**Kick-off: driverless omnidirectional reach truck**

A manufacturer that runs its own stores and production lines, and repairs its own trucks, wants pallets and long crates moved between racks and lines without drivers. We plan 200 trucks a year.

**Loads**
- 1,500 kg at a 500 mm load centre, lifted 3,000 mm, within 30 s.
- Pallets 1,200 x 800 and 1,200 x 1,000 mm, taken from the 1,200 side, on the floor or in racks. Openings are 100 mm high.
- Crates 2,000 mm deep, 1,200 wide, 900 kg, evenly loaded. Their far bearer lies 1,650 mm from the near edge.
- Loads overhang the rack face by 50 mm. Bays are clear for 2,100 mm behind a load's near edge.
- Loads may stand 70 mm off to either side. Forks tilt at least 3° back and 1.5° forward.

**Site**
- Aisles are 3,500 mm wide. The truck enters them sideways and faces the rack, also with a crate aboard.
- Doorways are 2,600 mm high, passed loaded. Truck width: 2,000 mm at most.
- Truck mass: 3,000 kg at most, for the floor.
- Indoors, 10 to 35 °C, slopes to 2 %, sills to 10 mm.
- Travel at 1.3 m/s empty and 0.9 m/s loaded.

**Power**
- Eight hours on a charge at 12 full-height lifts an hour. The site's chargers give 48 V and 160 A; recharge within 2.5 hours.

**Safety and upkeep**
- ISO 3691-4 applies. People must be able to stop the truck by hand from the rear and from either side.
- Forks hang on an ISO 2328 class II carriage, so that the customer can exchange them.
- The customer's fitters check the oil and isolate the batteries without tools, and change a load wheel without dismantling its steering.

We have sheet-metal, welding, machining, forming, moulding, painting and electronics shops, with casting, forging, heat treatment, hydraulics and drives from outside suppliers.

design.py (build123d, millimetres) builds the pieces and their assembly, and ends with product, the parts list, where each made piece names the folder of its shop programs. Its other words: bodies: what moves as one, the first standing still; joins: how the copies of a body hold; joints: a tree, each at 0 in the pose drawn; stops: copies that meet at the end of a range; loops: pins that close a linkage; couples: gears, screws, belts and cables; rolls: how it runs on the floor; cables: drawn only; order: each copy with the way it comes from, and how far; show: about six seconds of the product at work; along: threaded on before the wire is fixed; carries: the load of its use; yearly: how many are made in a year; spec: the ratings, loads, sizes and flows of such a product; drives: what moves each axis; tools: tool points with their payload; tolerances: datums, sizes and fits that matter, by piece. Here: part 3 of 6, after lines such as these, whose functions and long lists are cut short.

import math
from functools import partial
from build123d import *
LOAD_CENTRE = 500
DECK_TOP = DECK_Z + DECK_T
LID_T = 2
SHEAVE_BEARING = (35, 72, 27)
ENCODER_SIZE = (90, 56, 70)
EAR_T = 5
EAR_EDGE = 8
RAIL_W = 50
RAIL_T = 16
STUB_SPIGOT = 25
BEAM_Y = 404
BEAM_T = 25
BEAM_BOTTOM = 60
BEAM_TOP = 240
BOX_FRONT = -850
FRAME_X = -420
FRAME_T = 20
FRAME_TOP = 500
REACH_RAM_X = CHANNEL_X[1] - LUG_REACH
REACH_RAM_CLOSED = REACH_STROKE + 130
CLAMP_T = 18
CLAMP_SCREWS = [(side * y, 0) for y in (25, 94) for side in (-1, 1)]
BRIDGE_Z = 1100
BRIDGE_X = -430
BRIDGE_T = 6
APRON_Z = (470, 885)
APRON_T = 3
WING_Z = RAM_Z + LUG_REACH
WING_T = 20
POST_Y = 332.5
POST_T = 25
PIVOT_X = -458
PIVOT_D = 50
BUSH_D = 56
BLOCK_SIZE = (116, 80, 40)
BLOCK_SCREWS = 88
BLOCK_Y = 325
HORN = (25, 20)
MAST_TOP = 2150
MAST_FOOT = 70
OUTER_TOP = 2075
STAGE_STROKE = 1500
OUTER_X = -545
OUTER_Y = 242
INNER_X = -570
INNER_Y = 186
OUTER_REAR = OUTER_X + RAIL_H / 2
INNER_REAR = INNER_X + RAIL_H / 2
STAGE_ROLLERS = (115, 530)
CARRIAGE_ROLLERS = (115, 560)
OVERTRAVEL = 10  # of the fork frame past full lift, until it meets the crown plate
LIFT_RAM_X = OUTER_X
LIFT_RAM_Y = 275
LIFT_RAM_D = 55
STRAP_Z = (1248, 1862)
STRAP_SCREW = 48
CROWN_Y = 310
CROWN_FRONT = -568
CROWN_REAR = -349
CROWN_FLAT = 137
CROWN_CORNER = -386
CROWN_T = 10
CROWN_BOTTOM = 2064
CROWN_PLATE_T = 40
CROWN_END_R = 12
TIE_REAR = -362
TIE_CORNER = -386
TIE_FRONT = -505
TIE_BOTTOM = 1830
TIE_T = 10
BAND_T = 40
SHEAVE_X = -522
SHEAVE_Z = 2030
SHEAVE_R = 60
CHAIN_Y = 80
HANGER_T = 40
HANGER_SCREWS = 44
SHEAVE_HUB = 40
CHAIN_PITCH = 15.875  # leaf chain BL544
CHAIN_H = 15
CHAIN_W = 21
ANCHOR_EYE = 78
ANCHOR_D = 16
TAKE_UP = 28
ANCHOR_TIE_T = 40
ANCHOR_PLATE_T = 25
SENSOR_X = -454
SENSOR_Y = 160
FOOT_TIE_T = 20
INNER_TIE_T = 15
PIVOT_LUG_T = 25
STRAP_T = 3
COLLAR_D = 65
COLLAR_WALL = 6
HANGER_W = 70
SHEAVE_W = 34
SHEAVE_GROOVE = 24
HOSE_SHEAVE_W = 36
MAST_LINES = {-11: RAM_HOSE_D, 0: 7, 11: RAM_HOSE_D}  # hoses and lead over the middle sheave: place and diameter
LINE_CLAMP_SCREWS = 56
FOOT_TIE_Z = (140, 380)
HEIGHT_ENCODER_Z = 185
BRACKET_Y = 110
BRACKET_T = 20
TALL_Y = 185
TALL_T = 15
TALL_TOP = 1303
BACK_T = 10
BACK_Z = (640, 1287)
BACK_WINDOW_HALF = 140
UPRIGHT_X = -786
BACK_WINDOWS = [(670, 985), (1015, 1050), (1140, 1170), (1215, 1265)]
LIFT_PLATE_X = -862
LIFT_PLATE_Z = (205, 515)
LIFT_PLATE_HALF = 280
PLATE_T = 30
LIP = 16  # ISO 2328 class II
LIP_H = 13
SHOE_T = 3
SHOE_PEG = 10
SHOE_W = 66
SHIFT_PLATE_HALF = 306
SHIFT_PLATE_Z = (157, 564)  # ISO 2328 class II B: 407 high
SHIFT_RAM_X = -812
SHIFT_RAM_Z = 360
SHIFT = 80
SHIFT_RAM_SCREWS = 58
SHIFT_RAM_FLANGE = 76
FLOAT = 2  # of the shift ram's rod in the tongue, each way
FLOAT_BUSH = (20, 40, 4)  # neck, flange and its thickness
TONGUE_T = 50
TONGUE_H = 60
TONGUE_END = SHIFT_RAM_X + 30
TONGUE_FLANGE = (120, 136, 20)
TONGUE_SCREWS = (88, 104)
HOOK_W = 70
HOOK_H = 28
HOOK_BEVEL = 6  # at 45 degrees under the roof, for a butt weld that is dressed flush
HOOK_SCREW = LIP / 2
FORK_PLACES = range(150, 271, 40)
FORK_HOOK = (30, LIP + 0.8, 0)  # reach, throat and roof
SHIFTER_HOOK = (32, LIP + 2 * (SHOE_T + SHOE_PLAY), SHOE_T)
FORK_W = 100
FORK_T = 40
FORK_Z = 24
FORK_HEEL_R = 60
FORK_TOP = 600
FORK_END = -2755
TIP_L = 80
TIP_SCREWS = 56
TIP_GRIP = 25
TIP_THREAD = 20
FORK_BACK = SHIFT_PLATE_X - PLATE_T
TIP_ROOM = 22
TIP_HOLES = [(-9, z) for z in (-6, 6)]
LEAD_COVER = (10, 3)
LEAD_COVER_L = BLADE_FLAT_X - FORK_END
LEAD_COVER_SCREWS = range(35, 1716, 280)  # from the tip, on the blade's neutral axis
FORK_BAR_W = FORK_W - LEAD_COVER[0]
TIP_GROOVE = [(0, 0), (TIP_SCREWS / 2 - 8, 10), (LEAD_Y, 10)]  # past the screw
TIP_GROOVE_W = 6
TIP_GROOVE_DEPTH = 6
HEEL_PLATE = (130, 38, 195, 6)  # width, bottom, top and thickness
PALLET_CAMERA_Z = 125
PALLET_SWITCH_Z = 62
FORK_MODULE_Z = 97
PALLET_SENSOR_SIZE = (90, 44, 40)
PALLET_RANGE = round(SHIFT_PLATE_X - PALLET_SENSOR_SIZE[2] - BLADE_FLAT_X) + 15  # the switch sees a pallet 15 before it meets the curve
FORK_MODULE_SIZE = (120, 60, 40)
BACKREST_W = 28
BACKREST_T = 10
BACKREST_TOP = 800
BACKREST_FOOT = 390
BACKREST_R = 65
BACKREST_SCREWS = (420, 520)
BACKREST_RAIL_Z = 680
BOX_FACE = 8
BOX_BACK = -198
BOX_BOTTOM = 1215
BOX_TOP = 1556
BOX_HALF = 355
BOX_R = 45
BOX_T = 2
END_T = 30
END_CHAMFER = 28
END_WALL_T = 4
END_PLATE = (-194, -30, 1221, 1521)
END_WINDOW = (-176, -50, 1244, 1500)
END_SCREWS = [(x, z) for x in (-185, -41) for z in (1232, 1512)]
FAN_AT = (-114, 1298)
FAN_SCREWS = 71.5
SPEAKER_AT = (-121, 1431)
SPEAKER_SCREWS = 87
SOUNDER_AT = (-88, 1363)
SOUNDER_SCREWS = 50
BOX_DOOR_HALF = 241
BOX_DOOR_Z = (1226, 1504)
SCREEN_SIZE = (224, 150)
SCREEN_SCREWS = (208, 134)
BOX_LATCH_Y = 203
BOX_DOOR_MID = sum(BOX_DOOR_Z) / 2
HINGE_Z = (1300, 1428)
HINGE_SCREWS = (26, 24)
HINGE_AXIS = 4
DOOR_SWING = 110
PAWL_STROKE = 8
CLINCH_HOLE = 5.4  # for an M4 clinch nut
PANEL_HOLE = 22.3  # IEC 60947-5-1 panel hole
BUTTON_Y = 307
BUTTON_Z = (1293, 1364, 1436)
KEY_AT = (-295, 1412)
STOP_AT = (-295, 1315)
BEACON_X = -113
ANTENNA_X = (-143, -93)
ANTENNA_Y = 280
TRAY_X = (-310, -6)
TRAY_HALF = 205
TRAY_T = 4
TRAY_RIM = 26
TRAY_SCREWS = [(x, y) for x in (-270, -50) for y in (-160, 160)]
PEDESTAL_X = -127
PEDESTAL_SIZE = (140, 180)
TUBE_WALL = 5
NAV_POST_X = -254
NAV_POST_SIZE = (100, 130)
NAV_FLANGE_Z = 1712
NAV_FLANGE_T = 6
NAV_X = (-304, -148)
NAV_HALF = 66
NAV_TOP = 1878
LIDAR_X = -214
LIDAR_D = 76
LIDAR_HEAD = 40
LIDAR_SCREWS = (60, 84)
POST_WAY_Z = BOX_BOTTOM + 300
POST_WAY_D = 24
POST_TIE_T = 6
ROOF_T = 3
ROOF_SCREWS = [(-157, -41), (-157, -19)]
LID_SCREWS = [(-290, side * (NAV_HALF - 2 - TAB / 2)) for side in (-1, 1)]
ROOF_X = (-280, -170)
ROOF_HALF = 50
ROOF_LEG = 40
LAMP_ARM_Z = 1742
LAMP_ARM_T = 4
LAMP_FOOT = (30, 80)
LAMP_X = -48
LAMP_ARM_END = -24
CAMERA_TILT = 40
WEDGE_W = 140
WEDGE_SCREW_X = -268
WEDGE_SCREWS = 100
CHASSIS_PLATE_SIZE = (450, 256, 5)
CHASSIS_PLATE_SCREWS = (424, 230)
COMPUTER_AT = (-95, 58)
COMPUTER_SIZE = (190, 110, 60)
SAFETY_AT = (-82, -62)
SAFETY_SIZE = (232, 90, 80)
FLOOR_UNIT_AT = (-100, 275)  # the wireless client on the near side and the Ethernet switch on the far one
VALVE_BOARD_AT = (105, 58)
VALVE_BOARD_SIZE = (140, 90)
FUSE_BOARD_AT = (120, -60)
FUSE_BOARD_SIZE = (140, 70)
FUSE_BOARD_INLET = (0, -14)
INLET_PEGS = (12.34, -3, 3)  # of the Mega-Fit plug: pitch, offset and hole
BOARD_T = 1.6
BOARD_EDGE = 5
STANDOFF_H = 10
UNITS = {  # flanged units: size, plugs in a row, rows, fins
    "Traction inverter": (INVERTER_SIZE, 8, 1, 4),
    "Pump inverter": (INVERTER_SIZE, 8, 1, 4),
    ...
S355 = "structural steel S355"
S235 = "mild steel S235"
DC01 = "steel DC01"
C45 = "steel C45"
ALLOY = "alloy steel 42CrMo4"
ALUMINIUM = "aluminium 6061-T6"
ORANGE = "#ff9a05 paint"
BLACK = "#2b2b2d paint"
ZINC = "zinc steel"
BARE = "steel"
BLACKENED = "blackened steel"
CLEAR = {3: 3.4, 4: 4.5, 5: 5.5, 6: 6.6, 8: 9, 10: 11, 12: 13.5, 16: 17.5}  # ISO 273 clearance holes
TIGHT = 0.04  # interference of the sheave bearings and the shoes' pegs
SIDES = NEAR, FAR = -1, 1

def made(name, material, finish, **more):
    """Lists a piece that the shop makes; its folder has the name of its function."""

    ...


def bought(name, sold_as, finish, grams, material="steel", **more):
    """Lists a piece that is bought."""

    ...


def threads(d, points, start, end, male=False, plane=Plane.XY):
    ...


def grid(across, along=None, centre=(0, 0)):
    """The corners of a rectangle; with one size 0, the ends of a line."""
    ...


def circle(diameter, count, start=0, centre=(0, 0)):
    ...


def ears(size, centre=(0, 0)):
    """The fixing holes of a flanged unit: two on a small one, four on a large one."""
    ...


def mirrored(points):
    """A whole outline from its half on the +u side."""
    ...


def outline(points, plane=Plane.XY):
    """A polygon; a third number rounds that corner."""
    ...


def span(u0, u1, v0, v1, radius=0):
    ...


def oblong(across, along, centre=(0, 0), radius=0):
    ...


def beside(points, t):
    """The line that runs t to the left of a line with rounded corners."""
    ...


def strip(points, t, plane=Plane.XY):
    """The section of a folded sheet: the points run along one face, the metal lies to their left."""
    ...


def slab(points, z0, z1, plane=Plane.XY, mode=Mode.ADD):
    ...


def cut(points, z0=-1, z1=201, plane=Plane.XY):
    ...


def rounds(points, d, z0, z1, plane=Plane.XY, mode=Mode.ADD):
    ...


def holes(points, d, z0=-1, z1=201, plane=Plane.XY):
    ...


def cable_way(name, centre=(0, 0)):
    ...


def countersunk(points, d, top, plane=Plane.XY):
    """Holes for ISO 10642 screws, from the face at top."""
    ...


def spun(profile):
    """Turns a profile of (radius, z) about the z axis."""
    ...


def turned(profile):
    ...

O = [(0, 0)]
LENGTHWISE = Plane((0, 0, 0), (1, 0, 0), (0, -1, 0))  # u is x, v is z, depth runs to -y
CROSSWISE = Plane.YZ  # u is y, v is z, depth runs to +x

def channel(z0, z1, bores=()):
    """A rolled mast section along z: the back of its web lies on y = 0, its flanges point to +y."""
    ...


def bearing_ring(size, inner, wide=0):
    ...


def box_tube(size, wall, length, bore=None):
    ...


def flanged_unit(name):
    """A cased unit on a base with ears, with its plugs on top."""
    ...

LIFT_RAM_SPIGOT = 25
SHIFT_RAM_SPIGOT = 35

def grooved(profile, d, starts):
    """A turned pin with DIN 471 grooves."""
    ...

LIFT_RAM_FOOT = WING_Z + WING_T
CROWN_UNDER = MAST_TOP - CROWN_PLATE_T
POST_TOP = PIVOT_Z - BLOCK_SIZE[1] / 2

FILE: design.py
@made("Carriage frame", S355, BLACK)
def make_carriage_frame():
    notch = [(316, BEAM_BOTTOM), (316, WING_Z - 2, 10), (BEAM_Y, WING_Z - 2)]  # for the reach rams
    with BuildPart() as plate:
        slab(mirrored([*notch, (BEAM_Y, BEAM_TOP), (372, 280), (372, 820, 10), (300, 820, 10), (300, FRAME_TOP, 30)]), 0, FRAME_T)
        cut(span(-270, 270, 270, FRAME_TOP - 90, 30))
    return plate.part


@made("Carriage wing", S355, BLACK)
def make_carriage_wing():
    nose = REACH_RAM_X - REACH_RAM_CLOSED - 27  # behind the forks' lower hooks
    with BuildPart() as plate:
        slab(
            [(FRAME_X, BEAM_Y), (nose, BEAM_Y), (nose, 324), (-792, 324, 10), (-792, 250, 10), (-720, 250, 10), (-670, 324, 20), (FRAME_X, 324)], 0,
            WING_T
        )
    return plate.part


@made("Carriage cap", S355, BLACK)
def make_carriage_cap():
    """Closes post, wing and beam into a box, which carries the post's pull across to the rollers."""
    with BuildPart() as plate:
        slab(span(BOX_FRONT, FRAME_X, POST_Y + POST_T, BEAM_Y), 0, WING_T)
    return plate.part


@made("Carriage post", S355, BLACK)
def make_carriage_post():
    rear, front = PIVOT_X + BLOCK_SIZE[0] / 2, PIVOT_X - BLOCK_SIZE[0] / 2
    horn = [
        (front - 0.5, POST_TOP), (front - 0.5, POST_TOP + HORN[1]), (front - HORN[0], POST_TOP + HORN[1], 5)
    ]  # takes the mast's pull off the screws
    toe = [(-680, BEAM_TOP, 150), (BOX_FRONT, BEAM_TOP), (BOX_FRONT, LIFT_RAM_FOOT)]
    with BuildPart() as post:
        slab([(FRAME_X, LIFT_RAM_FOOT), (FRAME_X, 825), (rear, 840), (rear, POST_TOP), *horn, *toe], 0, POST_T)
        holes(grid(BLOCK_SCREWS, 0, (PIVOT_X, POST_T / 2)), 12, -POST_TOP, 30 - POST_TOP, LENGTHWISE)
    return post.part


@made("Carriage tie", S355, BLACK)
def make_carriage_tie():
    with BuildPart() as tie:
        slab(span(-700, -560, -BEAM_Y - BEAM_T, BEAM_Y + BEAM_T), 0, FOOT_TIE_T)
    return tie.part


@made("Pivot block", S355, ZINC)
def make_pivot_block():
    length, height, t = BLOCK_SIZE
    with BuildPart() as block:
        slab(oblong(length, height), 0, t)
        holes(O, BUSH_D)
        holes(grid(BLOCK_SCREWS, 0, (0, t / 2)), CLEAR[12], -height, height, LENGTHWISE)
    return block.part


@bought("Pivot bush", "flanged bronze bush 50 x 56 x 43, graphite plugged", "bronze", 220, "bronze")
def make_pivot_bush():
    bore, seat, length = PIVOT_D / 2 + 0.05, BUSH_D / 2 + 0.035, BLOCK_SIZE[2]
    return turned([(bore, -3), (33, -3), (33, 0), (seat, 0), (seat, length - 1), (seat - 0.5, length), (bore, length)])


# Outer mast


@made("Outer rail", S355, BLACK)
def make_outer_rail():
    return channel(MAST_FOOT, OUTER_TOP, [([(side * STRAP_SCREW, z) for side in SIDES for z in STRAP_Z], 6, RAIL_T)])


@made("Mast foot tie", S355, BLACK)
def make_mast_foot_tie():
    with BuildPart() as tie:
        slab(span(10 - OUTER_Y, OUTER_Y - 10, *FOOT_TIE_Z), 0, FOOT_TIE_T)
        holes(ears(ENCODER_SIZE, (0, HEIGHT_ENCODER_Z)), 5)
    return tie.part


@made("Hose bridge", S235, BLACK)
def make_hose_bridge():
    """Carries the mast's ends of the hanging hoses and leads."""
    y, bend = OUTER_Y - 2, 2 * BRIDGE_T
    line = [(OUTER_REAR, -y), (BRIDGE_X, -y, bend), (BRIDGE_X, y, bend), (OUTER_REAR, y)]
    with BuildPart() as bridge:
        extrude(strip(line, BRIDGE_T, Plane.XY.offset(BRIDGE_Z)), 25, both=True)
        holes([(y, BRIDGE_Z) for y, _ in CLAMP_SCREWS], 6, BRIDGE_X - 10, BRIDGE_X, CROSSWISE)
    return bridge.part


@made("Hose apron", S235, BLACK)
def make_hose_apron():
    """Faces the hose trough, and keeps the loops off the inner mast."""
    with BuildPart() as plate:
        slab(span(30 - OUTER_Y, OUTER_Y - 30, *APRON_Z, 5), 0, APRON_T)
    return plate.part


@made("Ram foot", S355, BLACK)
def make_ram_foot():
    with BuildPart() as plate:
        slab([(-462, OUTER_Y), (-462, 318, 10), (-590, 318, 30), (-590, OUTER_Y)], 0, WING_T)
        holes([(LIFT_RAM_X, LIFT_RAM_Y)], LIFT_RAM_SPIGOT)
    return plate.part


@made("Pivot lug", S355, BLACK)
def make_pivot_lug():
    with BuildPart() as lug:
        slab([(-512, -100), (-485, -100), (PIVOT_X + 45, -35, 30), (PIVOT_X + 45, 35, 30), (-485, 100), (-512, 100)], 0, PIVOT_LUG_T)
        holes([(PIVOT_X, 0)], PIVOT_D + 0.4)
    return lug.part


PIVOT_HALF = BLOCK_Y + BLOCK_SIZE[2]
COLLAR_L = BLOCK_Y - 3.5 - OUTER_Y - PIVOT_LUG_T


@made("Pivot shaft", S355, BARE)
def make_pivot_shaft():
    return turned(span(0, PIVOT_D / 2, -PIVOT_HALF, PIVOT_HALF))


@made("Pivot collar", S355, BLACK)
def make_pivot_collar():
    return turned(span(COLLAR_D / 2 - COLLAR_WALL, COLLAR_D / 2, 0, COLLAR_L))


@made("Anchor tie", S355, BLACK)
def make_anchor_tie():
    with BuildPart() as tie:
        slab([(x, y, *r) for y, x, *r in mirrored([(OUTER_Y - 8, OUTER_REAR), (OUTER_Y - 8, -450), (200, -420, 20)])], 0, ANCHOR_TIE_T)
        holes(grid(0, 2 * CHAIN_Y, (SHEAVE_X + SHEAVE_R, 0)), CLEAR[ANCHOR_D])
        for side in SIDES:
            holes(grid(0, ENCODER_SIZE[0] - 2 * EAR_EDGE, (SENSOR_X, side * SENSOR_Y)), 5, ANCHOR_TIE_T - 14, ANCHOR_TIE_T)
    return tie.part


def wrap_line(front, half, corner, rear, radius):
    """The plan of a tie that wraps round the back of the mast, from the near side to the far one."""
    line = [(front, -half), (corner, -half, radius), (rear, -CROWN_FLAT, radius + 5)]
    return [*line, *((p[0], -p[1], *p[2:]) for p in reversed(line))]


TIE_LINE = wrap_line(TIE_FRONT, OUTER_Y + TIE_T, TIE_CORNER, TIE_REAR, 25)
CROWN_LINE = wrap_line(CROWN_FRONT, CROWN_Y, CROWN_CORNER, CROWN_REAR, 25)


@made("Mast head tie", S235, BLACK)
def make_mast_head_tie():
    with BuildPart() as tie:
        extrude(strip(TIE_LINE, TIE_T, Plane.XY.offset(TIE_BOTTOM)), OUTER_TOP - TIE_BOTTOM)
        for z0, z1 in ((1912, 1978), (TIE_BOTTOM - 9, STRAP_Z[1] + 16)):
            cut(span(TIE_FRONT - 9, -454, z0, z1, 5), -300, 300, LENGTHWISE)
        cut(span(-CROWN_FLAT - 1, CROWN_FLAT + 1, TIE_BOTTOM - 1, 2002), -400, -340, CROSSWISE)
        for facet in (TIE_LINE[1:3], TIE_LINE[4:2:-1]):  # the arch runs on into both slanted faces
            a, b = (Vector(*p[:2]) for p in facet)
            plane = Plane(b, a - b, (a - b).cross(Vector(0, 0, 1)))
            cut([(-5, TIE_BOTTOM - 1), (40, TIE_BOTTOM - 1), (25, 2002, 15), (-5, 2002)], -15, 15, plane)
    return tie.part


@made("Mast head band", S355, BLACK)
def make_mast_head_band():
    outer = OUTER_Y + TIE_T
    half = [
        (75, -405, 40), (CROWN_FLAT, TIE_REAR, 20), (outer, TIE_CORNER, 25), (outer, TIE_FRONT), (OUTER_Y, TIE_FRONT), (OUTER_Y, OUTER_REAR),
        (200, OUTER_REAR), (170, -440, 20)
    ]
    with BuildPart() as band:
        slab([(x, y, *r) for y, x, *r in mirrored(half)], 0, BAND_T)
    return band.part


@made("Ram strap", S235, BLACK)
def make_ram_strap():
    r, t, rise = LIFT_RAM_D / 2, STRAP_T, LIFT_RAM_Y - OUTER_Y
    with BuildPart() as strap:
        extrude(strip(mirrored([(-STRAP_SCREW - 10, 0), (-r, 0, 2 * t), (-r, rise + r, r)]), t), 14, both=True)
        holes(grid(2 * STRAP_SCREW, 0), CLEAR[6], -10, 1, LENGTHWISE)
    return strap.part


# Inner mast


def inner_rail(side):
    return channel(MAST_FOOT, MAST_TOP, [([(side * (INNER_X - OUTER_X), z) for z in STAGE_ROLLERS], STUB_SPIGOT, RAIL_T)])


@made("Near inner rail", S355, BLACK)
def make_near_inner_rail():
    return inner_rail(NEAR)


@made("Far inner rail", S355, BLACK)
def make_far_inner_rail():
    return inner_rail(FAR)


@made("Inner tie", S355, BLACK)
def make_inner_tie():
    with BuildPart() as tie:
        slab(oblong(2 * INNER_Y - 20, 110), 0, INNER_TIE_T)
    return tie.part


@made("Crown band", S235, BLACK)
def make_crown_band():
    with BuildPart() as band:
        extrude(strip(CROWN_LINE, CROWN_T, Plane.XY.offset(CROWN_BOTTOM)), MAST_TOP - CROWN_BOTTOM)
        cut([(CROWN_FRONT - 1, 2090), (-544, 2077), (-440, CROWN_BOTTOM - 0.01), (CROWN_FRONT - 1, CROWN_BOTTOM - 1)], -320, 320, LENGTHWISE)
        fillet(band.edges().filter_by(Axis.Y).group_by(Axis.X)[0], CROWN_END_R)
    return band.part


@made("Crown plate", S355, BLACK)
def make_crown_plate():
    """Between the rails it lies over the roller brackets, and is the fork frame's top stop."""
    notch = [(CROWN_FRONT, INNER_Y), (INNER_REAR, INNER_Y), (INNER_REAR, INNER_Y - RAIL_W - 1), (CROWN_FRONT, INNER_Y - RAIL_W - 1)]
    with BuildPart() as plate:
        slab([*beside(CROWN_LINE, CROWN_T), *notch, *((p[0], -p[1], *p[2:]) for p in reversed(notch))], 0, CROWN_PLATE_T)
        countersunk(grid(0, 2 * LIFT_RAM_Y, (LIFT_RAM_X, 0)) + grid(HANGER_SCREWS, CHAIN_Y, (SHEAVE_X, 0)), 12, CROWN_PLATE_T)
    return plate.part


HANGER_H = CROWN_UNDER - SHEAVE_Z
SHAFT_GROOVE = CHAIN_Y + SHEAVE_HUB / 2 + 0.2
SHAFT_PROFILE = [
    (0, SHAFT_GROOVE + 6), (16.5, SHAFT_GROOVE + 6), (17.49, SHAFT_GROOVE + 5), (17.49, -SHAFT_GROOVE - 5), (16.5, -SHAFT_GROOVE - 6),
    (0, -SHAFT_GROOVE - 6)
]
SHEAVE_TREAD = SHEAVE_R - CHAIN_H / 2
SHEAVE_SEAT = (SHEAVE_BEARING[1] - TIGHT) / 2
SHEAVE_RIM = HANGER_H - 6  # so close under the crown plate that no slack chain or hose gets over it
SHEAVE_PROFILE, HOSE_SHEAVE_PROFILE = (
    [
        (SHEAVE_SEAT + 1, half), (SHEAVE_RIM, half), (SHEAVE_RIM, -half), (32, -half), (32, -SHEAVE_BEARING[2] / 2),
        (SHEAVE_SEAT, -SHEAVE_BEARING[2] / 2), (SHEAVE_SEAT, half - 1)
    ]
    for half in (SHEAVE_W / 2, HOSE_SHEAVE_W / 2)
)
CHAIN_GROOVES = [(-SHEAVE_GROOVE / 2, SHEAVE_GROOVE, 2 * SHEAVE_TREAD)]  # start, width and diameter
HOSE_GROOVES = [(y - d / 2 - 0.25, d + 0.5, 2 * SHEAVE_R - d) for y, d in MAST_LINES.items()]
SHEAVE_BEARING_NAME = "double-row chain sheave bearing 35 x 72 x 27, inner ring 40 wide, sealed"


@made("Sheave hanger", S355, BLACK)
def make_sheave_hanger():
    with BuildPart() as block:
        slab(span(-HANGER_W / 2, HANGER_W / 2, -HANGER_W / 2, HANGER_H), 0, HANGER_T)
        holes(O, SHEAVE_BEARING[0])
        holes(grid(HANGER_SCREWS, 0, (0, HANGER_T / 2)), 12, -HANGER_H, 30 - HANGER_H, LENGTHWISE)
    return block.part


@made("Sheave shaft", ALLOY, BARE)
def make_sheave_shaft():
    return grooved(SHAFT_PROFILE, SHEAVE_BEARING[0], [SHAFT_GROOVE, -SHAFT_GROOVE - 1.6])


def sheave(profile, grooves):
    with BuildPart() as wheel:
        spun(profile)
        for start, width, d in grooves:
            revolve(outline(span(d / 2, SHEAVE_RIM + 1, start, start + width), Plane.XZ), Axis.Z, mode=Mode.SUBTRACT)
    return wheel.part


@made("Sheave", C45, BLACKENED)
def make_sheave():
    return sheave(SHEAVE_PROFILE, CHAIN_GROOVES)


@made("Hose sheave", C45, BLACKENED)
def make_hose_sheave():
    return sheave(HOSE_SHEAVE_PROFILE, HOSE_GROOVES)


@bought("Sheave bearing inner ring", SHEAVE_BEARING_NAME, "ground steel", 210, "bearing steel")
def make_sheave_bearing_inner_ring():
    return bearing_ring(SHEAVE_BEARING, True, (SHEAVE_HUB - SHEAVE_BEARING[2]) / 2)


@bought("Sheave bearing outer ring", SHEAVE_BEARING_NAME, "ground steel", 290, "bearing steel")
def make_sheave_bearing_outer_ring():
    return bearing_ring(SHEAVE_BEARING, False)


CHAIN = "leaf chain BL544, 15.875 pitch, 66 kN, with M16 anchor bolts"
REAR_LINKS = 36  # the links that always hang straight; the length that runs over the sheave is one of the cables
FRONT_LINKS = 6


def chain_end(links, plate):
    """An anchor bolt through a plate whose top is z = 0, with the straight run of chain above it; its nuts take up the chain's stretch."""
    with BuildPart() as chain:
        rounds(O, ANCHOR_D, -plate - 30, TAKE_UP)
        slab(oblong(24, CHAIN_W + 9, radius=3), TAKE_UP, ANCHOR_EYE)
        for k in range(0, links, 2):
            z = ANCHOR_EYE + k * CHAIN_PITCH
            slab(span(-CHAIN_H / 2, CHAIN_H / 2, z - 7, z + CHAIN_PITCH + 7, 7), -CHAIN_W / 2, CHAIN_W / 2, LENGTHWISE)
        slab(oblong(CHAIN_H - 3, CHAIN_W - 8), ANCHOR_EYE, ANCHOR_EYE + links * CHAIN_PITCH)
    return chain.part


@bought("Chain rear end", CHAIN, BLACKENED, 1700, threads=threads(16, O, TAKE_UP - 2, -ANCHOR_TIE_T - 30, True))
def make_chain_rear_end():
    return chain_end(REAR_LINKS, ANCHOR_TIE_T)


@bought("Chain front end", CHAIN, BLACKENED, 600, threads=threads(16, O, TAKE_UP - 2, -ANCHOR_PLATE_T - 30, True))
def make_chain_front_end():
    return chain_end(FRONT_LINKS, ANCHOR_PLATE_T)


# Fork frame, side shifter and forks

LOAD_POINT = [FORK_BACK - FORK_T - LOAD_CENTRE, 0, FORK_Z + FORK_T / 2]
LIFT_PLATE_BACK = (LIFT_PLATE_Z[0] + LIP_H, LIFT_PLATE_Z[1] - LIP_H)


@made("Roller bracket", S355, BLACK)
def make_roller_bracket():
    (low, high), foot, top = LIFT_PLATE_BACK, CARRIAGE_ROLLERS[0] - 40, CROWN_UNDER - STAGE_STROKE - OVERTRAVEL
    with BuildPart() as plate:
        slab([(-527, foot, 25), (-612, foot, 40), (LIFT_PLATE_X, low), (LIFT_PLATE_X, high), (-640, top, 40), (-527, top, 5)], 0, BRACKET_T)
        holes([(INNER_X, z) for z in CARRIAGE_ROLLERS], STUB_SPIGOT)
        holes([(SHIFT_RAM_X, SHIFT_RAM_Z)], SHIFT_RAM_SPIGOT)
        holes(grid(SHIFT_RAM_SCREWS, centre=(SHIFT_RAM_X, SHIFT_RAM_Z)), 8)
    return plate.part


@made("Chain anchor plate", S355, BLACK)
def make_chain_anchor_plate():
    x = SHEAVE_X - SHEAVE_R
    with BuildPart() as plate:
        slab(oblong(70, 2 * BRACKET_Y, (x, 0)), 0, ANCHOR_PLATE_T)
        holes(grid(0, 2 * CHAIN_Y, (x, 0)), CLEAR[ANCHOR_D])
        cut(span(x - 50, x + CLAMP_T / 2, -44, 44, 5))  # seat of the line clamp
        holes(grid(LINE_CLAMP_SCREWS, 0, (0, ANCHOR_PLATE_T / 2)), 6, x + CLAMP_T / 2, x + CLAMP_T / 2 + 17, CROSSWISE)
    return plate.part


@made("Fork frame upright", S355, BLACK)
def make_fork_frame_upright():
    (low, high), way = LIFT_PLATE_BACK, SHIFT_RAM_FLANGE / 2 + 6
    foot = [(-725, low), (LIFT_PLATE_X, low), (LIFT_PLATE_X, high), (UPRIGHT_X, 600, 40)]
    with BuildPart() as plate:
        slab([*foot, (UPRIGHT_X, TALL_TOP - 44), (-706, TALL_TOP), (-706, 1114), (-725, 1100)], 0, TALL_T)
        cut(span(LIFT_PLATE_X - 20, SHIFT_RAM_X + way, SHIFT_RAM_Z - way, SHIFT_RAM_Z + way, 10))  # for the shift ram
    return plate.part


@made("Fork frame back", S355, BLACK)
def make_fork_frame_back():
    with BuildPart() as plate:
        slab(span(-TALL_Y, TALL_Y, *BACK_Z), 0, BACK_T)
        for heights in BACK_WINDOWS:
            cut(span(-BACK_WINDOW_HALF, BACK_WINDOW_HALF, *heights, 8))
    return plate.part


def carrier_plate(half, z0, z1):
    """A plate with a lip along its top and bottom; z = 0 is its front face."""
    slab(span(-half, half, z0, z1), 0, PLATE_T)
    for low in (z0 - 1, z1 - LIP_H):
        cut(span(-half - 1, half + 1, low, low + LIP_H + 1), LIP)


LIFT_WINDOW = (2 * SHIFT + TONGUE_T + 6, 100)
SHIFT_WINDOW = (140, 180)
SHIFT_WINDOW_Y = 130


@made("Lift plate", S355, BLACK)
def make_lift_plate():
    with BuildPart() as plate:
        carrier_plate(LIFT_PLATE_HALF, *LIFT_PLATE_Z)
        cut(oblong(*LIFT_WINDOW, (0, SHIFT_RAM_Z), 8))
    return plate.part


@made("Shift plate", S355, BLACK)
def make_shift_plate():
    with BuildPart() as plate:
        carrier_plate(SHIFT_PLATE_HALF, *SHIFT_PLATE_Z)
        for side in SIDES:
            cut(oblong(*SHIFT_WINDOW, (side * SHIFT_WINDOW_Y, SHIFT_RAM_Z), 25))
            edge = side * SHIFT_PLATE_HALF
            holes([(z, PLATE_T / 2) for z in BACKREST_SCREWS], 10, edge, edge - side * 26, CROSSWISE)
            holes(
                [(side * y, HOOK_SCREW) for y in FORK_PLACES], CLEAR[8], -SHIFT_PLATE_Z[1], 10 - SHIFT_PLATE_Z[1], LENGTHWISE
            )  # for the forks' lock screws
        cut(oblong(TONGUE_T + 20, TONGUE_H + 20, (0, SHIFT_RAM_Z), 10))
        holes(grid(*TONGUE_SCREWS, (0, SHIFT_RAM_Z)), 12)
    return plate.part


@made("Shift tongue", S355, BLACK)
def make_shift_tongue():
    with BuildPart() as bar:
        slab(oblong(TONGUE_T, TONGUE_H), FORK_BACK, TONGUE_END, CROSSWISE)
        holes([(SHIFT_RAM_X, 0)], FLOAT_BUSH[0] + 2 * FLOAT, -TONGUE_T, TONGUE_T, LENGTHWISE)
    return bar.part


@made("Tongue flange", S355, BLACK)
def make_tongue_flange():
    with BuildPart() as plate:
        slab(oblong(*TONGUE_FLANGE[:2], radius=14), 0, TONGUE_FLANGE[2])
        holes(grid(*TONGUE_SCREWS), CLEAR[12])
    return plate.part


def hook_section(reach, throat, roof):
    bevel = [(0, roof + HOOK_BEVEL), (HOOK_BEVEL, roof)]
    slab([*bevel, (throat, roof), (throat, 1 - LIP_H), (reach, 1 - LIP_H), (reach, HOOK_H), (0, HOOK_H)], -HOOK_W / 2, HOOK_W / 2, LENGTHWISE)


@made("Shifter hook", S355, BLACK)
def make_shifter_hook():
    with BuildPart() as hook:
        hook_section(*SHIFTER_HOOK)
        holes([(SHIFTER_HOOK[1] / 2, 0)], SHOE_PEG)
    return hook.part


@bought("Slide shoe", "side shifter shoe for a 16 mm lip, graphite-plugged bronze, with a 10 mm peg", "bronze", 85, "bronze")
def make_slide_shoe():
    throat = SHIFTER_HOOK[1]
    with BuildPart() as shoe:
        slab(span(0, throat, 1 - LIP_H, SHOE_T), -SHOE_W / 2, SHOE_W / 2, LENGTHWISE)
        cut(span(SHOE_T, throat - SHOE_T, -LIP_H, 0), -SHOE_W, SHOE_W, LENGTHWISE)
        rounds([(throat / 2, 0)], SHOE_PEG + TIGHT, SHOE_T, SHOE_T + 12)
    return shoe.part


@made("Fork hook", ALLOY, BLACK)
def make_fork_hook():
    with BuildPart() as hook:
        hook_section(*FORK_HOOK)
        holes([(HOOK_SCREW, 0)], 8)
    return hook.part


@made("Fork", ALLOY, BLACK)
def make_fork():
    under, outside, flank = FORK_Z - FORK_T / 2, FORK_HEEL_R + FORK_T / 2, FORK_BAR_W - FORK_W / 2
    with BuildPart() as fork:
        side_view = strip([(FORK_END, under), (FORK_BACK, under, outside), (FORK_BACK, FORK_TOP)], FORK_T, LENGTHWISE.offset(-flank))
        extrude(side_view, FORK_BAR_W, dir=(0, -1, 0))
        holes(grid(TIP_SCREWS, 0, (0, FORK_Z)), 8, FORK_END, FORK_END + 24, CROSSWISE)
        holes([(FORK_END + x, FORK_Z) for x in LEAD_COVER_SCREWS], 5, -flank, 14 - flank, LENGTHWISE)
    return fork.part


@made("Lead cover", S355, BLACK)
def make_lead_cover():
    """Makes up the blade's width, flush with its faces and its tip, and houses the tip sensor's lead. Its back lies on y = 0."""
    (width, wall), half = LEAD_COVER, FORK_T / 2
    with BuildPart() as cover:
        slab(mirrored([(half, 0), (half, width), (half - wall, width), (half - wall, wall)]), 0, LEAD_COVER_L)
        countersunk([(0, z) for z in LEAD_COVER_SCREWS], 5, 0, LENGTHWISE)
    return cover.part


@made("Fork tip", S355, BLACK)
def make_fork_tip():
    """One piece serves both forks, turned over so that its two small holes face inward."""
    half = FORK_W / 2
    with BuildPart() as tip:
        slab([(0, -half), (0, half), (-TIP_L, half, 35), (-TIP_L, -half, 35)], -FORK_T / 2, FORK_T / 2)
        holes(grid(TIP_SCREWS, 0), CLEAR[8], -TIP_L, 0, CROSSWISE)
        holes(grid(TIP_SCREWS, 0), 14, -TIP_L, -TIP_GRIP, CROSSWISE)
        holes(O, 12, -TIP_L, TIP_THREAD - TIP_L, CROSSWISE)
        holes(O, TIP_ROOM, TIP_THREAD - TIP_L, 0, CROSSWISE)
        holes([(x - TIP_GROOVE_DEPTH, z) for x, z in TIP_HOLES], 5, half - 6, half, LENGTHWISE)
        with BuildSketch(CROSSWISE):  # for the sensor's lead
            for a, b in zip(TIP_GROOVE, TIP_GROOVE[1:]):
                for side in SIDES:
                    SlotCenterPoint((Vector(a) + Vector(b)) * side / 2, Vector(b) * side, TIP_GROOVE_W)
        extrude(amount=-TIP_GROOVE_DEPTH, mode=Mode.SUBTRACT)
    return tip.part


@bought(
    "Fork tip sensor", "photoelectric sensor M12, 24 V, 300 mm, with hexagon collar and plug", "black plastic", 25, "PBT-GF30",
    threads=threads(12, O, 0, 2 - TIP_THREAD, True)
)
def make_fork_tip_sensor():
    with BuildPart() as sensor:
        rounds(O, 12, 2 - TIP_THREAD, 0)
        slab(circle(15, 6), 0, 8)
        rounds(O, 10, 8, 30)
    return sensor.part


@made("Backrest hoop", S235, BLACK)
def make_backrest_hoop():
    y, r = SHIFT_PLATE_HALF + BACKREST_T, BACKREST_R + BACKREST_T / 2
    with BuildPart() as hoop:
        extrude(
            strip([(y, BACKREST_FOOT), (y, BACKREST_TOP, r), (-y, BACKREST_TOP, r), (-y, BACKREST_FOOT)], BACKREST_T, CROSSWISE), BACKREST_W / 2,
            both=True
        )
        holes([(0, z) for z in BACKREST_SCREWS], CLEAR[10], -y, y, LENGTHWISE)
    return hoop.part


def flat_bar(length):
    with BuildPart() as bar:
        slab(oblong(BACKREST_W, BACKREST_T), 0, length)
    return bar.part


@made("Backrest rail", S235, BLACK)
def make_backrest_rail():
    return flat_bar(2 * SHIFT_PLATE_HALF)


@made("Backrest slat", S235, BLACK)
def make_backrest_slat():
    return flat_bar(BACKREST_TOP - BACKREST_RAIL_Z - 1.5 * BACKREST_T)


@made("Heel plate", S235, BLACK)
def make_heel_plate():
    """Hangs under the shift plate, between the forks, and carries the sensors that look at the pallet."""
    width, bottom, top, t = HEEL_PLATE
    with BuildPart() as plate:
        slab(span(-width / 2, width / 2, bottom, top, 8), 0, t)
        holes([p for z in (PALLET_CAMERA_Z, PALLET_SWITCH_Z) for p in ears(PALLET_SENSOR_SIZE, (0, z))], 5)
        holes(ears(FORK_MODULE_SIZE, (0, FORK_MODULE_Z)), 5)
    return plate.part


@bought("Pallet camera", "3D pallet camera 24 V, Ethernet", "black plastic", 400, "aluminium")
@bought(
    "Pallet switch", f"pallet-in-place light switch 24 V, 20 to 300 mm, background suppression set at {PALLET_RANGE} mm", "black plastic", 150,
    "aluminium"
)
def make_pallet_sensor():
    length, width, height = PALLET_SENSOR_SIZE
    with BuildPart() as sensor:
        slab(oblong(length, width, radius=4), 0, EAR_T)
        slab(oblong(length - 4 * EAR_EDGE, width, radius=4), EAR_T, height)
        holes(grid(26, 0), 16, height - 2, height)  # lenses
        holes(ears(PALLET_SENSOR_SIZE), CLEAR[5])
    return sensor.part


@bought("Fork sensor module", "Ethernet field module 24 V, IP67, with two-port switch and four sensor inputs", "black plastic", 300, "PBT-GF30")
def make_fork_sensor_module():
    return flanged_unit("Fork sensor module")


# Control box

TRAY_TOP = DECK_TOP + TRAY_T
BOX_BASE_T = 4
FLOOR_UNITS = {NEAR: "Wireless client", FAR: "Ethernet switch"}
BOX_LINE = [(BOX_FACE, BOX_BOTTOM), (BOX_FACE, BOX_TOP, BOX_R), (BOX_BACK, BOX_TOP, 2 * BOX_T), (BOX_BACK, BOX_BOTTOM)]
BOX_PANEL = CROSSWISE.offset(BOX_FACE)
PANEL_DEVICES = [KEY_AT, STOP_AT, *((BUTTON_Y, z) for z in BUTTON_Z)]
ANTENNAS = [(x, side * ANTENNA_Y) for side in SIDES for x in ANTENNA_X]
HINGE_HOLES = [p for z in HINGE_Z for p in grid(*HINGE_SCREWS, (-BOX_DOOR_HALF, z))]


@made("Console tray", S235, BLACK)
def make_console_tray():
    t, (front, rear) = TRAY_T, TRAY_X
    with BuildPart() as tray:
        extrude(
            strip([(-TRAY_HALF, TRAY_RIM), (-TRAY_HALF, 0, 2 * t), (TRAY_HALF, 0, 2 * t), (TRAY_HALF, TRAY_RIM)], t, CROSSWISE.offset(front)),
            rear - front - 3 * t
        )
        extrude(strip([(rear - 4 * t, 0), (rear, 0, 2 * t), (rear, TRAY_RIM)], t, LENGTHWISE), TRAY_HALF - 3 * t, both=True)
        cut(cable_way("Deck guard", (PEDESTAL_X, 0)))
        holes(TRAY_SCREWS, CLEAR[8])
    return tray.part


@made("Pedestal", S235, BLACK)
def make_pedestal():
    return box_tube(PEDESTAL_SIZE, TUBE_WALL, BOX_BOTTOM - TRAY_TOP, (46, 14))


@made("Scanner post", S235, BLACK)
def make_scanner_post():
    return box_tube(NAV_POST_SIZE, TUBE_WALL, NAV_FLANGE_Z - TRAY_TOP, (POST_WAY_Z - TRAY_TOP, POST_WAY_D))


@made("Post tie", S235, BLACK)
def make_post_tie():
    half, rear = NAV_POST_SIZE[1] / 2, NAV_POST_X + NAV_POST_SIZE[0] / 2
    with BuildPart() as tie:
        slab(
            [
                (x, y, *r) for y, x, *r in mirrored(
                    [(half, rear, 10), (half, -300), (half + 20, -300), (half + 20, -235), (220, -225), (220, BOX_BACK)]
                )
            ], 0, POST_TIE_T
        )
    return tie.part


@made("Box base", S235, ORANGE)
def make_box_base():
    with BuildPart() as plate:
        slab(span(BOX_BACK + BOX_T, BOX_FACE - BOX_T, -BOX_HALF, BOX_HALF), 0, BOX_BASE_T)
        cut(cable_way("Box base guard", (PEDESTAL_X, 0)))
        for side, name in FLOOR_UNITS.items():
            holes(ears(UNITS[name][0], (FLOOR_UNIT_AT[0], side * FLOOR_UNIT_AT[1])), 5)
    return plate.part

@made("Box shell", DC01, ORANGE)
def make_box_shell():
    with BuildPart() as shell:
        extrude(strip(BOX_LINE, BOX_T, LENGTHWISE), BOX_HALF, both=True)
        cut(span(-BOX_DOOR_HALF, BOX_DOOR_HALF, *BOX_DOOR_Z, 2), -5, 1, BOX_PANEL)
        holes(PANEL_DEVICES, PANEL_HOLE, -5, 1, BOX_PANEL)
        holes([p for p in HINGE_HOLES if p[0] < -BOX_DOOR_HALF], CLINCH_HOLE, -5, 1, BOX_PANEL)
        holes([(BEACON_X, 0)], PANEL_HOLE, BOX_TOP - 5, BOX_TOP)
        holes(ANTENNAS, 12.5, BOX_TOP - 5, BOX_TOP)
        holes([(0, POST_WAY_Z)], POST_WAY_D, BOX_BACK - 1, BOX_BACK + 5, CROSSWISE)  # scanner cable
    return shell.part


@bought("Grommet", "push-in rubber sleeve grommet for a 24 mm hole in 2 mm sheet", "black rubber", 3, "rubber EPDM")
def make_grommet():
    neck, rim = POST_WAY_D / 2, POST_WAY_D / 2 + 2.5
    return turned(
        [
            (neck - 3, -13), (neck - 1, -13), (neck - 1, -3), (neck + 0.8, 0), (neck, 0), (neck, BOX_T), (rim, BOX_T), (rim, BOX_T + 2, 1),
            (neck - 3, BOX_T + 2, 1)
        ]
    )


@made("Box end wall", S235, ORANGE)
def make_box_end_wall():
    line = beside(BOX_LINE, BOX_T)
    with BuildPart() as wall:
        slab([(line[0][0], BOX_BOTTOM + BOX_BASE_T), *line[1:3], (line[3][0], BOX_BOTTOM + BOX_BASE_T)], 0, END_WALL_T)
        holes([FAN_AT], 76)
        holes([SPEAKER_AT], 50)
        holes(END_SCREWS + grid(FAN_SCREWS, centre=FAN_AT), 4)
    return wall.part


def box_end_frame(side):
    """Lies flat with its outer face up; x and y are the truck's x and z, mirrored for the far end."""
    flip = lambda points: [(-side * p[0], *p[1:]) for p in points]
    small = [
        (BOX_FACE - END_CHAMFER, BOX_BOTTOM), (BOX_FACE - END_CHAMFER, BOX_TOP - END_CHAMFER, BOX_R - END_CHAMFER), (BOX_BACK, BOX_TOP - END_CHAMFER),
        BOX_LINE[3]
    ]
    large = [*BOX_LINE[:2], (BOX_BACK, BOX_TOP), BOX_LINE[3]]
    with BuildPart() as frame:
        slab(flip(large), 0, END_T - END_CHAMFER)
        loft([outline(flip(large), Plane.XY.offset(END_T - END_CHAMFER)), outline(flip(small), Plane.XY.offset(END_T))], ruled=True)
        cut(flip(span(*END_WINDOW, 10)))
        cut(flip(span(*END_PLATE, 5)), END_T - 2)
        holes(flip(END_SCREWS), CLEAR[4])
    return frame.part


@made("Near box end frame", ALUMINIUM, ORANGE)
def make_near_box_end_frame():
    return box_end_frame(NEAR)


@made("Far box end frame", ALUMINIUM, ORANGE)
def make_far_box_end_frame():
    return box_end_frame(FAR)


def box_end_plate():
    x0, x1, z0, z1 = END_PLATE
    slab(span(x0 + 0.5, x1 - 0.5, z0 + 0.5, z1 - 0.5, 5), 0, LID_T)
    holes(END_SCREWS, CLEAR[4])


@made("Near box end plate", DC01, ORANGE)
def make_near_box_end_plate():
    with BuildPart() as plate:
        box_end_plate()
        cut(oblong(61, 62, FAN_AT, 1))
        holes([SPEAKER_AT], 20)
        holes(grid(SPEAKER_SCREWS, centre=SPEAKER_AT), CLINCH_HOLE)
    return plate.part


@made("Far box end plate", DC01, ORANGE)
def make_far_box_end_plate():
    with BuildPart() as plate:
        box_end_plate()
        for z in range(1435, 1496, 12):  # air outlet
            cut(oblong(90, 6, (FAN_AT[0], z), 3))
        holes([SOUNDER_AT], 12)
        holes(grid(SOUNDER_SCREWS, 0, SOUNDER_AT), CLINCH_HOLE)
    return plate.part


@made("Box door", DC01, BLACK)
def make_box_door():
    with BuildPart() as door:
        slab(span(1 - BOX_DOOR_HALF, BOX_DOOR_HALF - 1, BOX_DOOR_Z[0] + 1, BOX_DOOR_Z[1] - 1, 2), 0, BOX_T)
        cut(oblong(191, 117, (0, BOX_DOOR_MID), 2))
        holes(grid(*SCREEN_SCREWS, (0, BOX_DOOR_MID)), CLEAR[4])
        holes([p for p in HINGE_HOLES if p[0] > -BOX_DOOR_HALF], CLINCH_HOLE)
        cut(oblong(16.4, 68.4, (BOX_LATCH_Y, BOX_DOOR_MID)))
    return door.part


HINGE = f"surface hinge 40 x 44, zinc, four holes, stops at {DOOR_SWING} degrees"
BOX_LATCH = "swing handle latch 22 x 80, snap-in, sprung pawl"


def hinge_leaf(side, half, knuckles):
    slab(span(side * 4, side * 20, -half, half), 0, 3)
    for start, end in knuckles:
        rounds([(0, HINGE_AXIS)], 7, start, end, LENGTHWISE)
        slab(span(0, side * 4, 0.5, 3), start, end, LENGTHWISE)
    holes(grid(0, HINGE_SCREWS[1], (side * HINGE_SCREWS[0] / 2, 0)), CLEAR[4])


@bought("Hinge frame leaf", HINGE, "chrome", 20, "zinc")
def make_hinge_frame_leaf():
    stop = [Vector(r, -HINGE_AXIS).rotate(Axis.Z, DOOR_SWING) for r in (1.5, 7)]
    with BuildPart() as leaf:
        hinge_leaf(-1, 22, [(-22, -7), (7, 22)])
        for ends in ((-22, -18), (18, 22)):  # lugs that stop the door
            slab([*((p.X, p.Y + HINGE_AXIS) for p in stop), (-7, 3), (0, 3)], *ends, LENGTHWISE)
        rounds([(0, HINGE_AXIS)], 3, -7, 7, LENGTHWISE)
    return leaf.part


@bought("Hinge door leaf", HINGE, "chrome", 15, "zinc")
def make_hinge_door_leaf():
    with BuildPart() as leaf:
        hinge_leaf(1, 17, [(-6.9, 6.9)])
        holes([(0, HINGE_AXIS)], 3.1, -7, 7, LENGTHWISE)
    return leaf.part


@bought("Box latch pawl", BOX_LATCH, "white plastic", 6, "PA6")
def make_box_latch_pawl():
    with BuildPart() as pawl:
        slab([(5, -11), (5, -6), (36, -6), (36, -BOX_T), (44, -BOX_T), (44, -4), (36, -11)], -8, 8, LENGTHWISE)
        slab(span(5, 7, -12, 12), -11, -6)
    return pawl.part


@bought("Box latch", BOX_LATCH, "white plastic", 44, "PA6")
def make_box_latch():
    with BuildPart() as latch:
        slab(oblong(22, 80, radius=10), 0, 4)
        slab(oblong(14, 70, radius=6), 4, 12)
        slab([(-8, 0), (-8, -BOX_T), (-3.5, -13), (8, -13), (8, 0)], -34, 34, LENGTHWISE)
        slab([(-6, -6), (-8.6, -2.1), (8.6, -2.1), (8, -6)], -20, 20, LENGTHWISE)  # barbs
        cut(span(5 - PAWL_STROKE, 7, -12.1, 12.1), -11.1, -5.9)
        cut(span(7, 10, -8.1, 8.1), -11.1, -5.9)
    return latch.part


SCREEN = "touch screen 10 inch, 24 V, Ethernet"


@bought("Touch screen", SCREEN, "black plastic", 900, "ABS", threads=threads(4, grid(*SCREEN_SCREWS), 0, 6.5))
def make_touch_screen():
    with BuildPart() as screen:
        slab(oblong(*SCREEN_SIZE, radius=2), 0, 7.5)
        slab(oblong(190, 116, radius=2), -34, 0)
        holes(grid(*SCREEN_SCREWS), 4, 0, 6.5)
    return screen.part


@bought("Touch screen glass", SCREEN, "#e6e6e6 plastic", 90, "glass")
def make_touch_screen_glass():
    with BuildPart() as glass:
        slab(oblong(*SCREEN_SIZE, radius=2), 7.5, 9)
    return glass.part


STEM = threads(22, O, 0, -14, True)


def panel_device(head):
    """A 22 mm device: its collar seats on z = 0, its contacts lie behind."""
    return turned([(0, -42), (9.5, -42), (9.5, -14), (11, -14), (11, 0), *head])


@bought("Start button", "lit push button 22 mm, 24 V, green", "#6fe000 plastic", 30, "PA6", threads=STEM)
@bought("Reset button", "lit push button 22 mm, 24 V, white", "white plastic", 30, "PA6", threads=STEM)
@bought("Mode button", "lit push button 22 mm, 24 V, grey", "#c5ccd4 plastic", 30, "PA6", threads=STEM)
def make_push_button():
    return panel_device([(14, 0), (14, 3, 1), (11, 3), (11, 4.5, 1), (0, 4.5)])


@bought("Key switch", "key switch 22 mm, 2 NO", "chrome", 60, "zinc", threads=STEM)
def make_key_switch():
    blank = panel_device([(13, 0), (13, 12, 2), (0, 12)])
    with BuildPart() as switch:
        add(blank)
        cut(oblong(2, 11), 6, 13)
    return switch.part


@bought("Emergency stop button", "emergency stop button 22 mm, 38 mm head, twist release, 2 NC", "black plastic", 60, "PA6", threads=STEM)
def make_emergency_stop_button():
    return panel_device([(14, 0), (14, 11), (12, 11), (12, 24), (19, 24, 1), (19, 36, 4), (0, 36)])


@bought("Panel nut", "panel nut M22 x 1.5", "grey plastic", 4, "PA6", threads=threads(22, O, 0, 6))
def make_panel_nut():
    with BuildPart() as nut:
        slab(circle(30, 6), 0, 6)
        holes(O, 22)
    return nut.part


BEACON = "flashing beacon 24 V, red, 88 x 135, M22 stem"


@bought("Beacon base", BEACON, "dark red plastic", 150, "ABS", threads=STEM)
def make_beacon_base():
    return turned([(0, -14), (11, -14), (11, 0), (41, 0), (41, 22), (16, 22), (16, 85, 8), (0, 85)])


@bought("Beacon dome", BEACON, "#c00010 plastic", 110, "PC")
def make_beacon_dome():
    return turned([(41, 0), (44, 0), (44, 135, 43), (0, 135), (0, 132), (41, 132, 40)])


@made("Antenna plate", S235, BLACK)
def make_antenna_plate():
    with BuildPart() as plate:
        slab(oblong(112, 46, radius=4), 0, LID_T)
        holes(grid(ANTENNA_X[1] - ANTENNA_X[0], 0), 12.5)
    return plate.part


@bought("Antenna", "cross-polarised rod antenna 2.4 and 5 GHz, M12 stem", "black plastic", 45, "ABS", threads=threads(12, O, 0, -16, True))
def make_antenna():
    with BuildPart() as antenna:
        spun([(0, -16), (6, -16), (6, 0), (7.5, 0), (7.5, 46), (6, 48), (4.5, 150, 3), (0, 150)])
        rounds([(0, 36)], 10, -115, 0, LENGTHWISE)
    return antenna.part


@bought("Fan", "fan 24 V 2 W, 80 x 80 x 25, with finger guard", "black plastic", 90, "PBT-GF30")
def make_fan():
    with BuildPart() as fan:
        slab(oblong(80, 80, radius=4), 0, 25)
        holes(O, 75)
        cut(oblong(90, 90), 4, 26)
        spun(span(37.5, 40, 4, 25))
        rounds(O, 32, 0, 24)
        for x, y in circle(76.5, 7):
            slab([(x * 0.3, y * 0.3), (x, y), (x * 0.87 - y * 0.47, y * 0.87 + x * 0.47)], 12, 14)
        for radius in (21, 27, 33):  # guard
            spun(span(radius - 0.75, radius + 0.75, 25, 26.5))
        for size in ((80, 1.5), (1.5, 80)):
            slab(oblong(*size), 24, 26.5)
        holes(grid(FAN_SCREWS), CLEAR[4])
    return fan.part


@bought("Speaker", "voice speaker 24 V 10 W, 101 x 101", BLACK, 250, "ABS")
def make_speaker():
    with BuildPart() as speaker:
        slab(oblong(101, 101, radius=2), 0, 12)
        holes(grid(SPEAKER_SCREWS), CLEAR[4])
        holes(grid(SPEAKER_SCREWS), 8.5, 8)
    return speaker.part


@bought("Sounder", "warning sounder 24 V, hooded", "black plastic", 220, "ABS")
def make_sounder():
    with BuildPart() as sounder:
        slab([(-49, 0), (49, 0), (49, 85), (-49, 62)], -42, 42, CROSSWISE)
        holes(grid(SOUNDER_SCREWS, 0), CLEAR[4])
        holes(grid(SOUNDER_SCREWS, 0), 14, 4)
    return sounder.part


def board_holes(size, centre=(0, 0)):
    return grid(size[0] - 2 * BOARD_EDGE, size[1] - 2 * BOARD_EDGE, centre)


@made("Electronics plate", S235, ZINC)
def make_electronics_plate():
    with BuildPart() as plate:
        slab(oblong(*CHASSIS_PLATE_SIZE[:2], radius=5), 0, CHASSIS_PLATE_SIZE[2])
        holes(grid(*CHASSIS_PLATE_SCREWS), CLEAR[5])
        holes(ears(COMPUTER_SIZE, COMPUTER_AT) + ears(SAFETY_SIZE, SAFETY_AT), 5)
        holes(board_holes(VALVE_BOARD_SIZE, VALVE_BOARD_AT) + board_holes(FUSE_BOARD_SIZE, FUSE_BOARD_AT), 3)
    return plate.part


@bought("Industrial computer", "fanless industrial computer 24 V 60 W, CAN, Ethernet, switched 24 V outputs", "aluminium", 1600, "aluminium")
def make_industrial_computer():
    return flanged_unit("Industrial computer")


@bought(
    "Safety controller",
    "modular safety controller 24 V, two channels, PL d, 36 keyed plugs: contact, counter, encoder and analogue inputs, 2 A and 4 A outputs with "
    "supplies of their own, CAN and Ethernet", "yellow plastic", 1100, "PC"
)
def make_safety_controller():
    return flanged_unit("Safety controller")


@bought("Ethernet switch", "managed Ethernet switch 24 V, 11 ports with power over Ethernet, 90 W", "dark grey paint", 550, "aluminium")
def make_ethernet_switch():
    return flanged_unit("Ethernet switch")


@bought("Wireless client", "wireless client 7 W, four antenna ports, one port with power over Ethernet", "#27496d paint", 300, "aluminium")
def make_wireless_client():
    return flanged_unit("Wireless client")


def bare_board(size):
    slab(oblong(*size), 0, BOARD_T)
    holes(board_holes(size), 3.2)


@made("Valve driver board", "FR4", "green")
def make_valve_driver_board():
    with BuildPart() as board:
        bare_board(VALVE_BOARD_SIZE)
    return board.part


@made("Fuse board", "FR4", "green")
def make_fuse_board():
    (x, y), (pitch, offset, d) = FUSE_BOARD_INLET, INLET_PEGS
    with BuildPart() as board:
        bare_board(FUSE_BOARD_SIZE)
        holes(grid(pitch, 0, (x, y + offset)), d)
    return board.part


@bought(
    "Board standoff", "hexagon standoff M3 x 10, male and female, brass", "brass", 2, "brass",
    threads=threads(3, O, 0, -5, True) + threads(3, O, STANDOFF_H, 3)
)
def make_board_standoff():
    with BuildPart() as standoff:
        slab(circle(6.3, 6), 0, STANDOFF_H)
        rounds(O, 3, -5, 0)
        holes(O, 3, 3, STANDOFF_H)
    return standoff.part


@made("Socket hood", DC01, BLACK)
def make_socket_hood():
    slope = Plane((-8, 0, 12), (0, 1, 0), (53, 0, 92))
    with BuildPart() as hood_:
        extrude(strip([(-8, 12), (-100, 65, 8), (-240, 65, 4), (-240, 2, 2), (-282, 2)], BOX_T, LENGTHWISE), WEDGE_W / 2, both=True)
        holes(grid(0, WEDGE_SCREWS, (WEDGE_SCREW_X, 0)), CLEAR[5], -1, 5)
        holes(grid(28, 0, (-13, 29)), CLEAR[6], -5, 5, slope)
        cut(oblong(4, 56, (52, 66), 1.9), -5, 5, slope)
    return hood_.part


# Navigation scanner

NAV_BOTTOM = NAV_FLANGE_Z + NAV_FLANGE_T
LIDAR = "navigation laser scanner 24 V, 360 degrees, 30 m, Ethernet"


@made("Scanner flange", S235, BLACK)
def make_scanner_flange():
    with BuildPart() as plate:
        slab(span(NAV_X[0] - 4, NAV_X[1] + 4, -NAV_HALF - 4, NAV_HALF + 4, 4), 0, NAV_FLANGE_T)
        holes([(NAV_POST_X, 0)], 40)
    return plate.part


def louvre_slots():
    for x in range(-285, -170, 26):
        yield [(x - 3, 1835, 2), (x + 3, 1835, 2), (x + 11, 1797, 2), (x + 5, 1797, 2)]


@made("Scanner housing", DC01, BLACK)
def make_scanner_housing():
    front, rear = NAV_X
    with BuildPart() as housing:
        extrude(
            strip([(front, NAV_HALF), (front, -NAV_HALF, 4), (rear, -NAV_HALF, 4), (rear, NAV_HALF)], BOX_T, Plane.XY.offset(NAV_BOTTOM)),
            NAV_TOP - NAV_BOTTOM
        )
        for slot in louvre_slots():
            cut(slot, 0, NAV_HALF + 1, LENGTHWISE)
        cut(oblong(26, 34, (0, LAMP_ARM_Z + 2), 4), rear - 3, rear + 1, CROSSWISE)  # lamp and camera leads
        for y in (-40, -13, 13, 40):
            cut(oblong(6, 38, (y, 1815), 2.9), rear - 3, rear + 1, CROSSWISE)
    return housing.part


@made("Scanner housing side", DC01, BLACK)
def make_scanner_housing_side():
    with BuildPart() as plate:
        slab(span(NAV_X[0] + BOX_T, NAV_X[1] - BOX_T, NAV_BOTTOM, NAV_TOP), 0, BOX_T)
        for slot in louvre_slots():
            cut(slot)
    return plate.part


@made("Scanner lid", S235, BLACK)
def make_scanner_lid():
    with BuildPart() as plate:
        slab(span(*NAV_X, -NAV_HALF, NAV_HALF, 4), 0, ROOF_T)
        holes([(LIDAR_X, 0)], LIDAR_D + 2)
        holes(grid(*LIDAR_SCREWS, (LIDAR_X, 0)), CLEAR[4])
        holes(ROOF_SCREWS, CLINCH_HOLE)
        holes(LID_SCREWS, CLEAR[5])
    return plate.part


@bought("Navigation scanner", LIDAR, "dark red plastic", 700, "aluminium", threads=threads(4, grid(*LIDAR_SCREWS), 0, -10))
def make_navigation_scanner():
    with BuildPart() as body:
        slab(oblong(96, 104, radius=6), -76, 0)
        holes(grid(*LIDAR_SCREWS), 4, -10, 0)
    return body.part


@bought("Navigation scanner window", LIDAR, "#e01018 plastic", 120, "PC")
def make_navigation_scanner_window():
    with BuildPart() as head:
        rounds(O, LIDAR_D, 0, LIDAR_HEAD)
    return head.part


@made("Scanner roof", S355, BLACK)
def make_scanner_roof():
    """A roof on one leg; z = 0 is the top of the lid."""
    (front, rear), t, under = ROOF_X, ROOF_T, LIDAR_HEAD - 1
    with BuildPart() as roof:
        extrude(strip([(front, under), (rear - t, under, t), (rear - t, 0, 2 * t), (NAV_X[1], 0)], t, LENGTHWISE), ROOF_HALF, both=True)
        cut(span(rear - 2 * t - 1, 0, ROOF_LEG - ROOF_HALF, ROOF_HALF))
        holes(ROOF_SCREWS, CLEAR[4])
    return roof.part


CAMERA_SEAT = Plane((LAMP_ARM_END, 0, LAMP_ARM_Z), (0, 1, 0), (-math.sin(math.radians(CAMERA_TILT)), 0, -math.cos(math.radians(CAMERA_TILT))))
CAMERA_AT = (0, 32)
CAMERA_SCREWS = 24


@made("Lamp arm", S235, BLACK)
def make_lamp_arm():
    run, drop = (46 * f(math.radians(CAMERA_TILT)) for f in (math.cos, math.sin))
    with BuildPart() as arm:
        extrude(
            strip([(NAV_X[1], LAMP_ARM_Z), (LAMP_ARM_END, LAMP_ARM_Z, 4), (LAMP_ARM_END + run, LAMP_ARM_Z - drop)], LAMP_ARM_T, LENGTHWISE), 60,
            both=True
        )
        for side in SIDES:
            cut([(NAV_X[1], side * 60), (-70, side * 22), (30, side * 22), (30, side * 61), (NAV_X[1], side * 61)], 1700, 1760)
        holes([(LAMP_X, 0)], CLEAR[8], 1700, 1760)
        holes(grid(CAMERA_SCREWS, 0, CAMERA_AT), CLEAR[4], -5, 1, CAMERA_SEAT)
    return arm.part


@made("Lamp arm foot", S235, BLACK)
def make_lamp_arm_foot():
    width, height = LAMP_FOOT
    with BuildPart() as foot:
        slab(mirrored([(width / 2, 0), (width / 2, height, 5)]), 0, LAMP_ARM_T)
        holes(grid(0, 24, (0, height - 26)), 5.5)
    return foot.part


@bought("Spot lamp", "blue warning spot lamp 24 V 10 W, oval, on a swivel foot", BLACK, 450, "aluminium", threads=threads(8, O, 0, 16))
def make_spot_lamp():
    aim = Plane((22, 0, 82), (0, 1, 0), (math.cos(math.radians(24)), 0, -math.sin(math.radians(24))))
    with BuildPart() as lamp:
        slab(oblong(22, 30, radius=3), 0, 62)
        with BuildSketch(aim):
            Ellipse(66, 35)
        extrude(amount=70)
        holes(O, 8, 0, 16)
    return lamp.part


@bought("Rear camera", "depth camera 5 V, USB 3, 90 x 25 x 25", "dark grey paint", 75, "aluminium", threads=threads(4, grid(CAMERA_SCREWS, 0), 0, 8))
def make_rear_camera():
    with BuildPart() as camera:
        slab(span(-45, 45, 0, 25, 12), -12.5, 12.5, LENGTHWISE)
        holes(grid(CAMERA_SCREWS, 0), 4, 0, 8)
        holes([(x, 12.5) for x in (-28, 0, 28)], 10, -13, -11.5, LENGTHWISE)  # lenses
    return camera.part


# Screws and nuts

HEX_KEY = {3: 2.5, 4: 3, 5: 4, 6: 5, 8: 6, 10: 8, 12: 10}


def screw(profile, key, top, depth):
    with BuildPart() as piece:
        spun(profile)
        cut(circle(key / math.cos(math.pi / 6), 6), top - depth, top)
    return piece.part


def shank(d, length):
    return [(0, -length), (d / 2 - 0.5, -length), (d / 2, 0.5 - length)]


def make_cap_screw(d, length):
    r = {3: 5.5, 4: 7, 5: 8.5, 6: 10, 8: 13, 10: 16, 12: 18}[d] / 2
    return screw([*shank(d, length), (d / 2, 0), (r, 0), (r, 0.9 * d), (r - 0.1 * d, d), (0, d)], HEX_KEY[d], d, 0.55 * d)
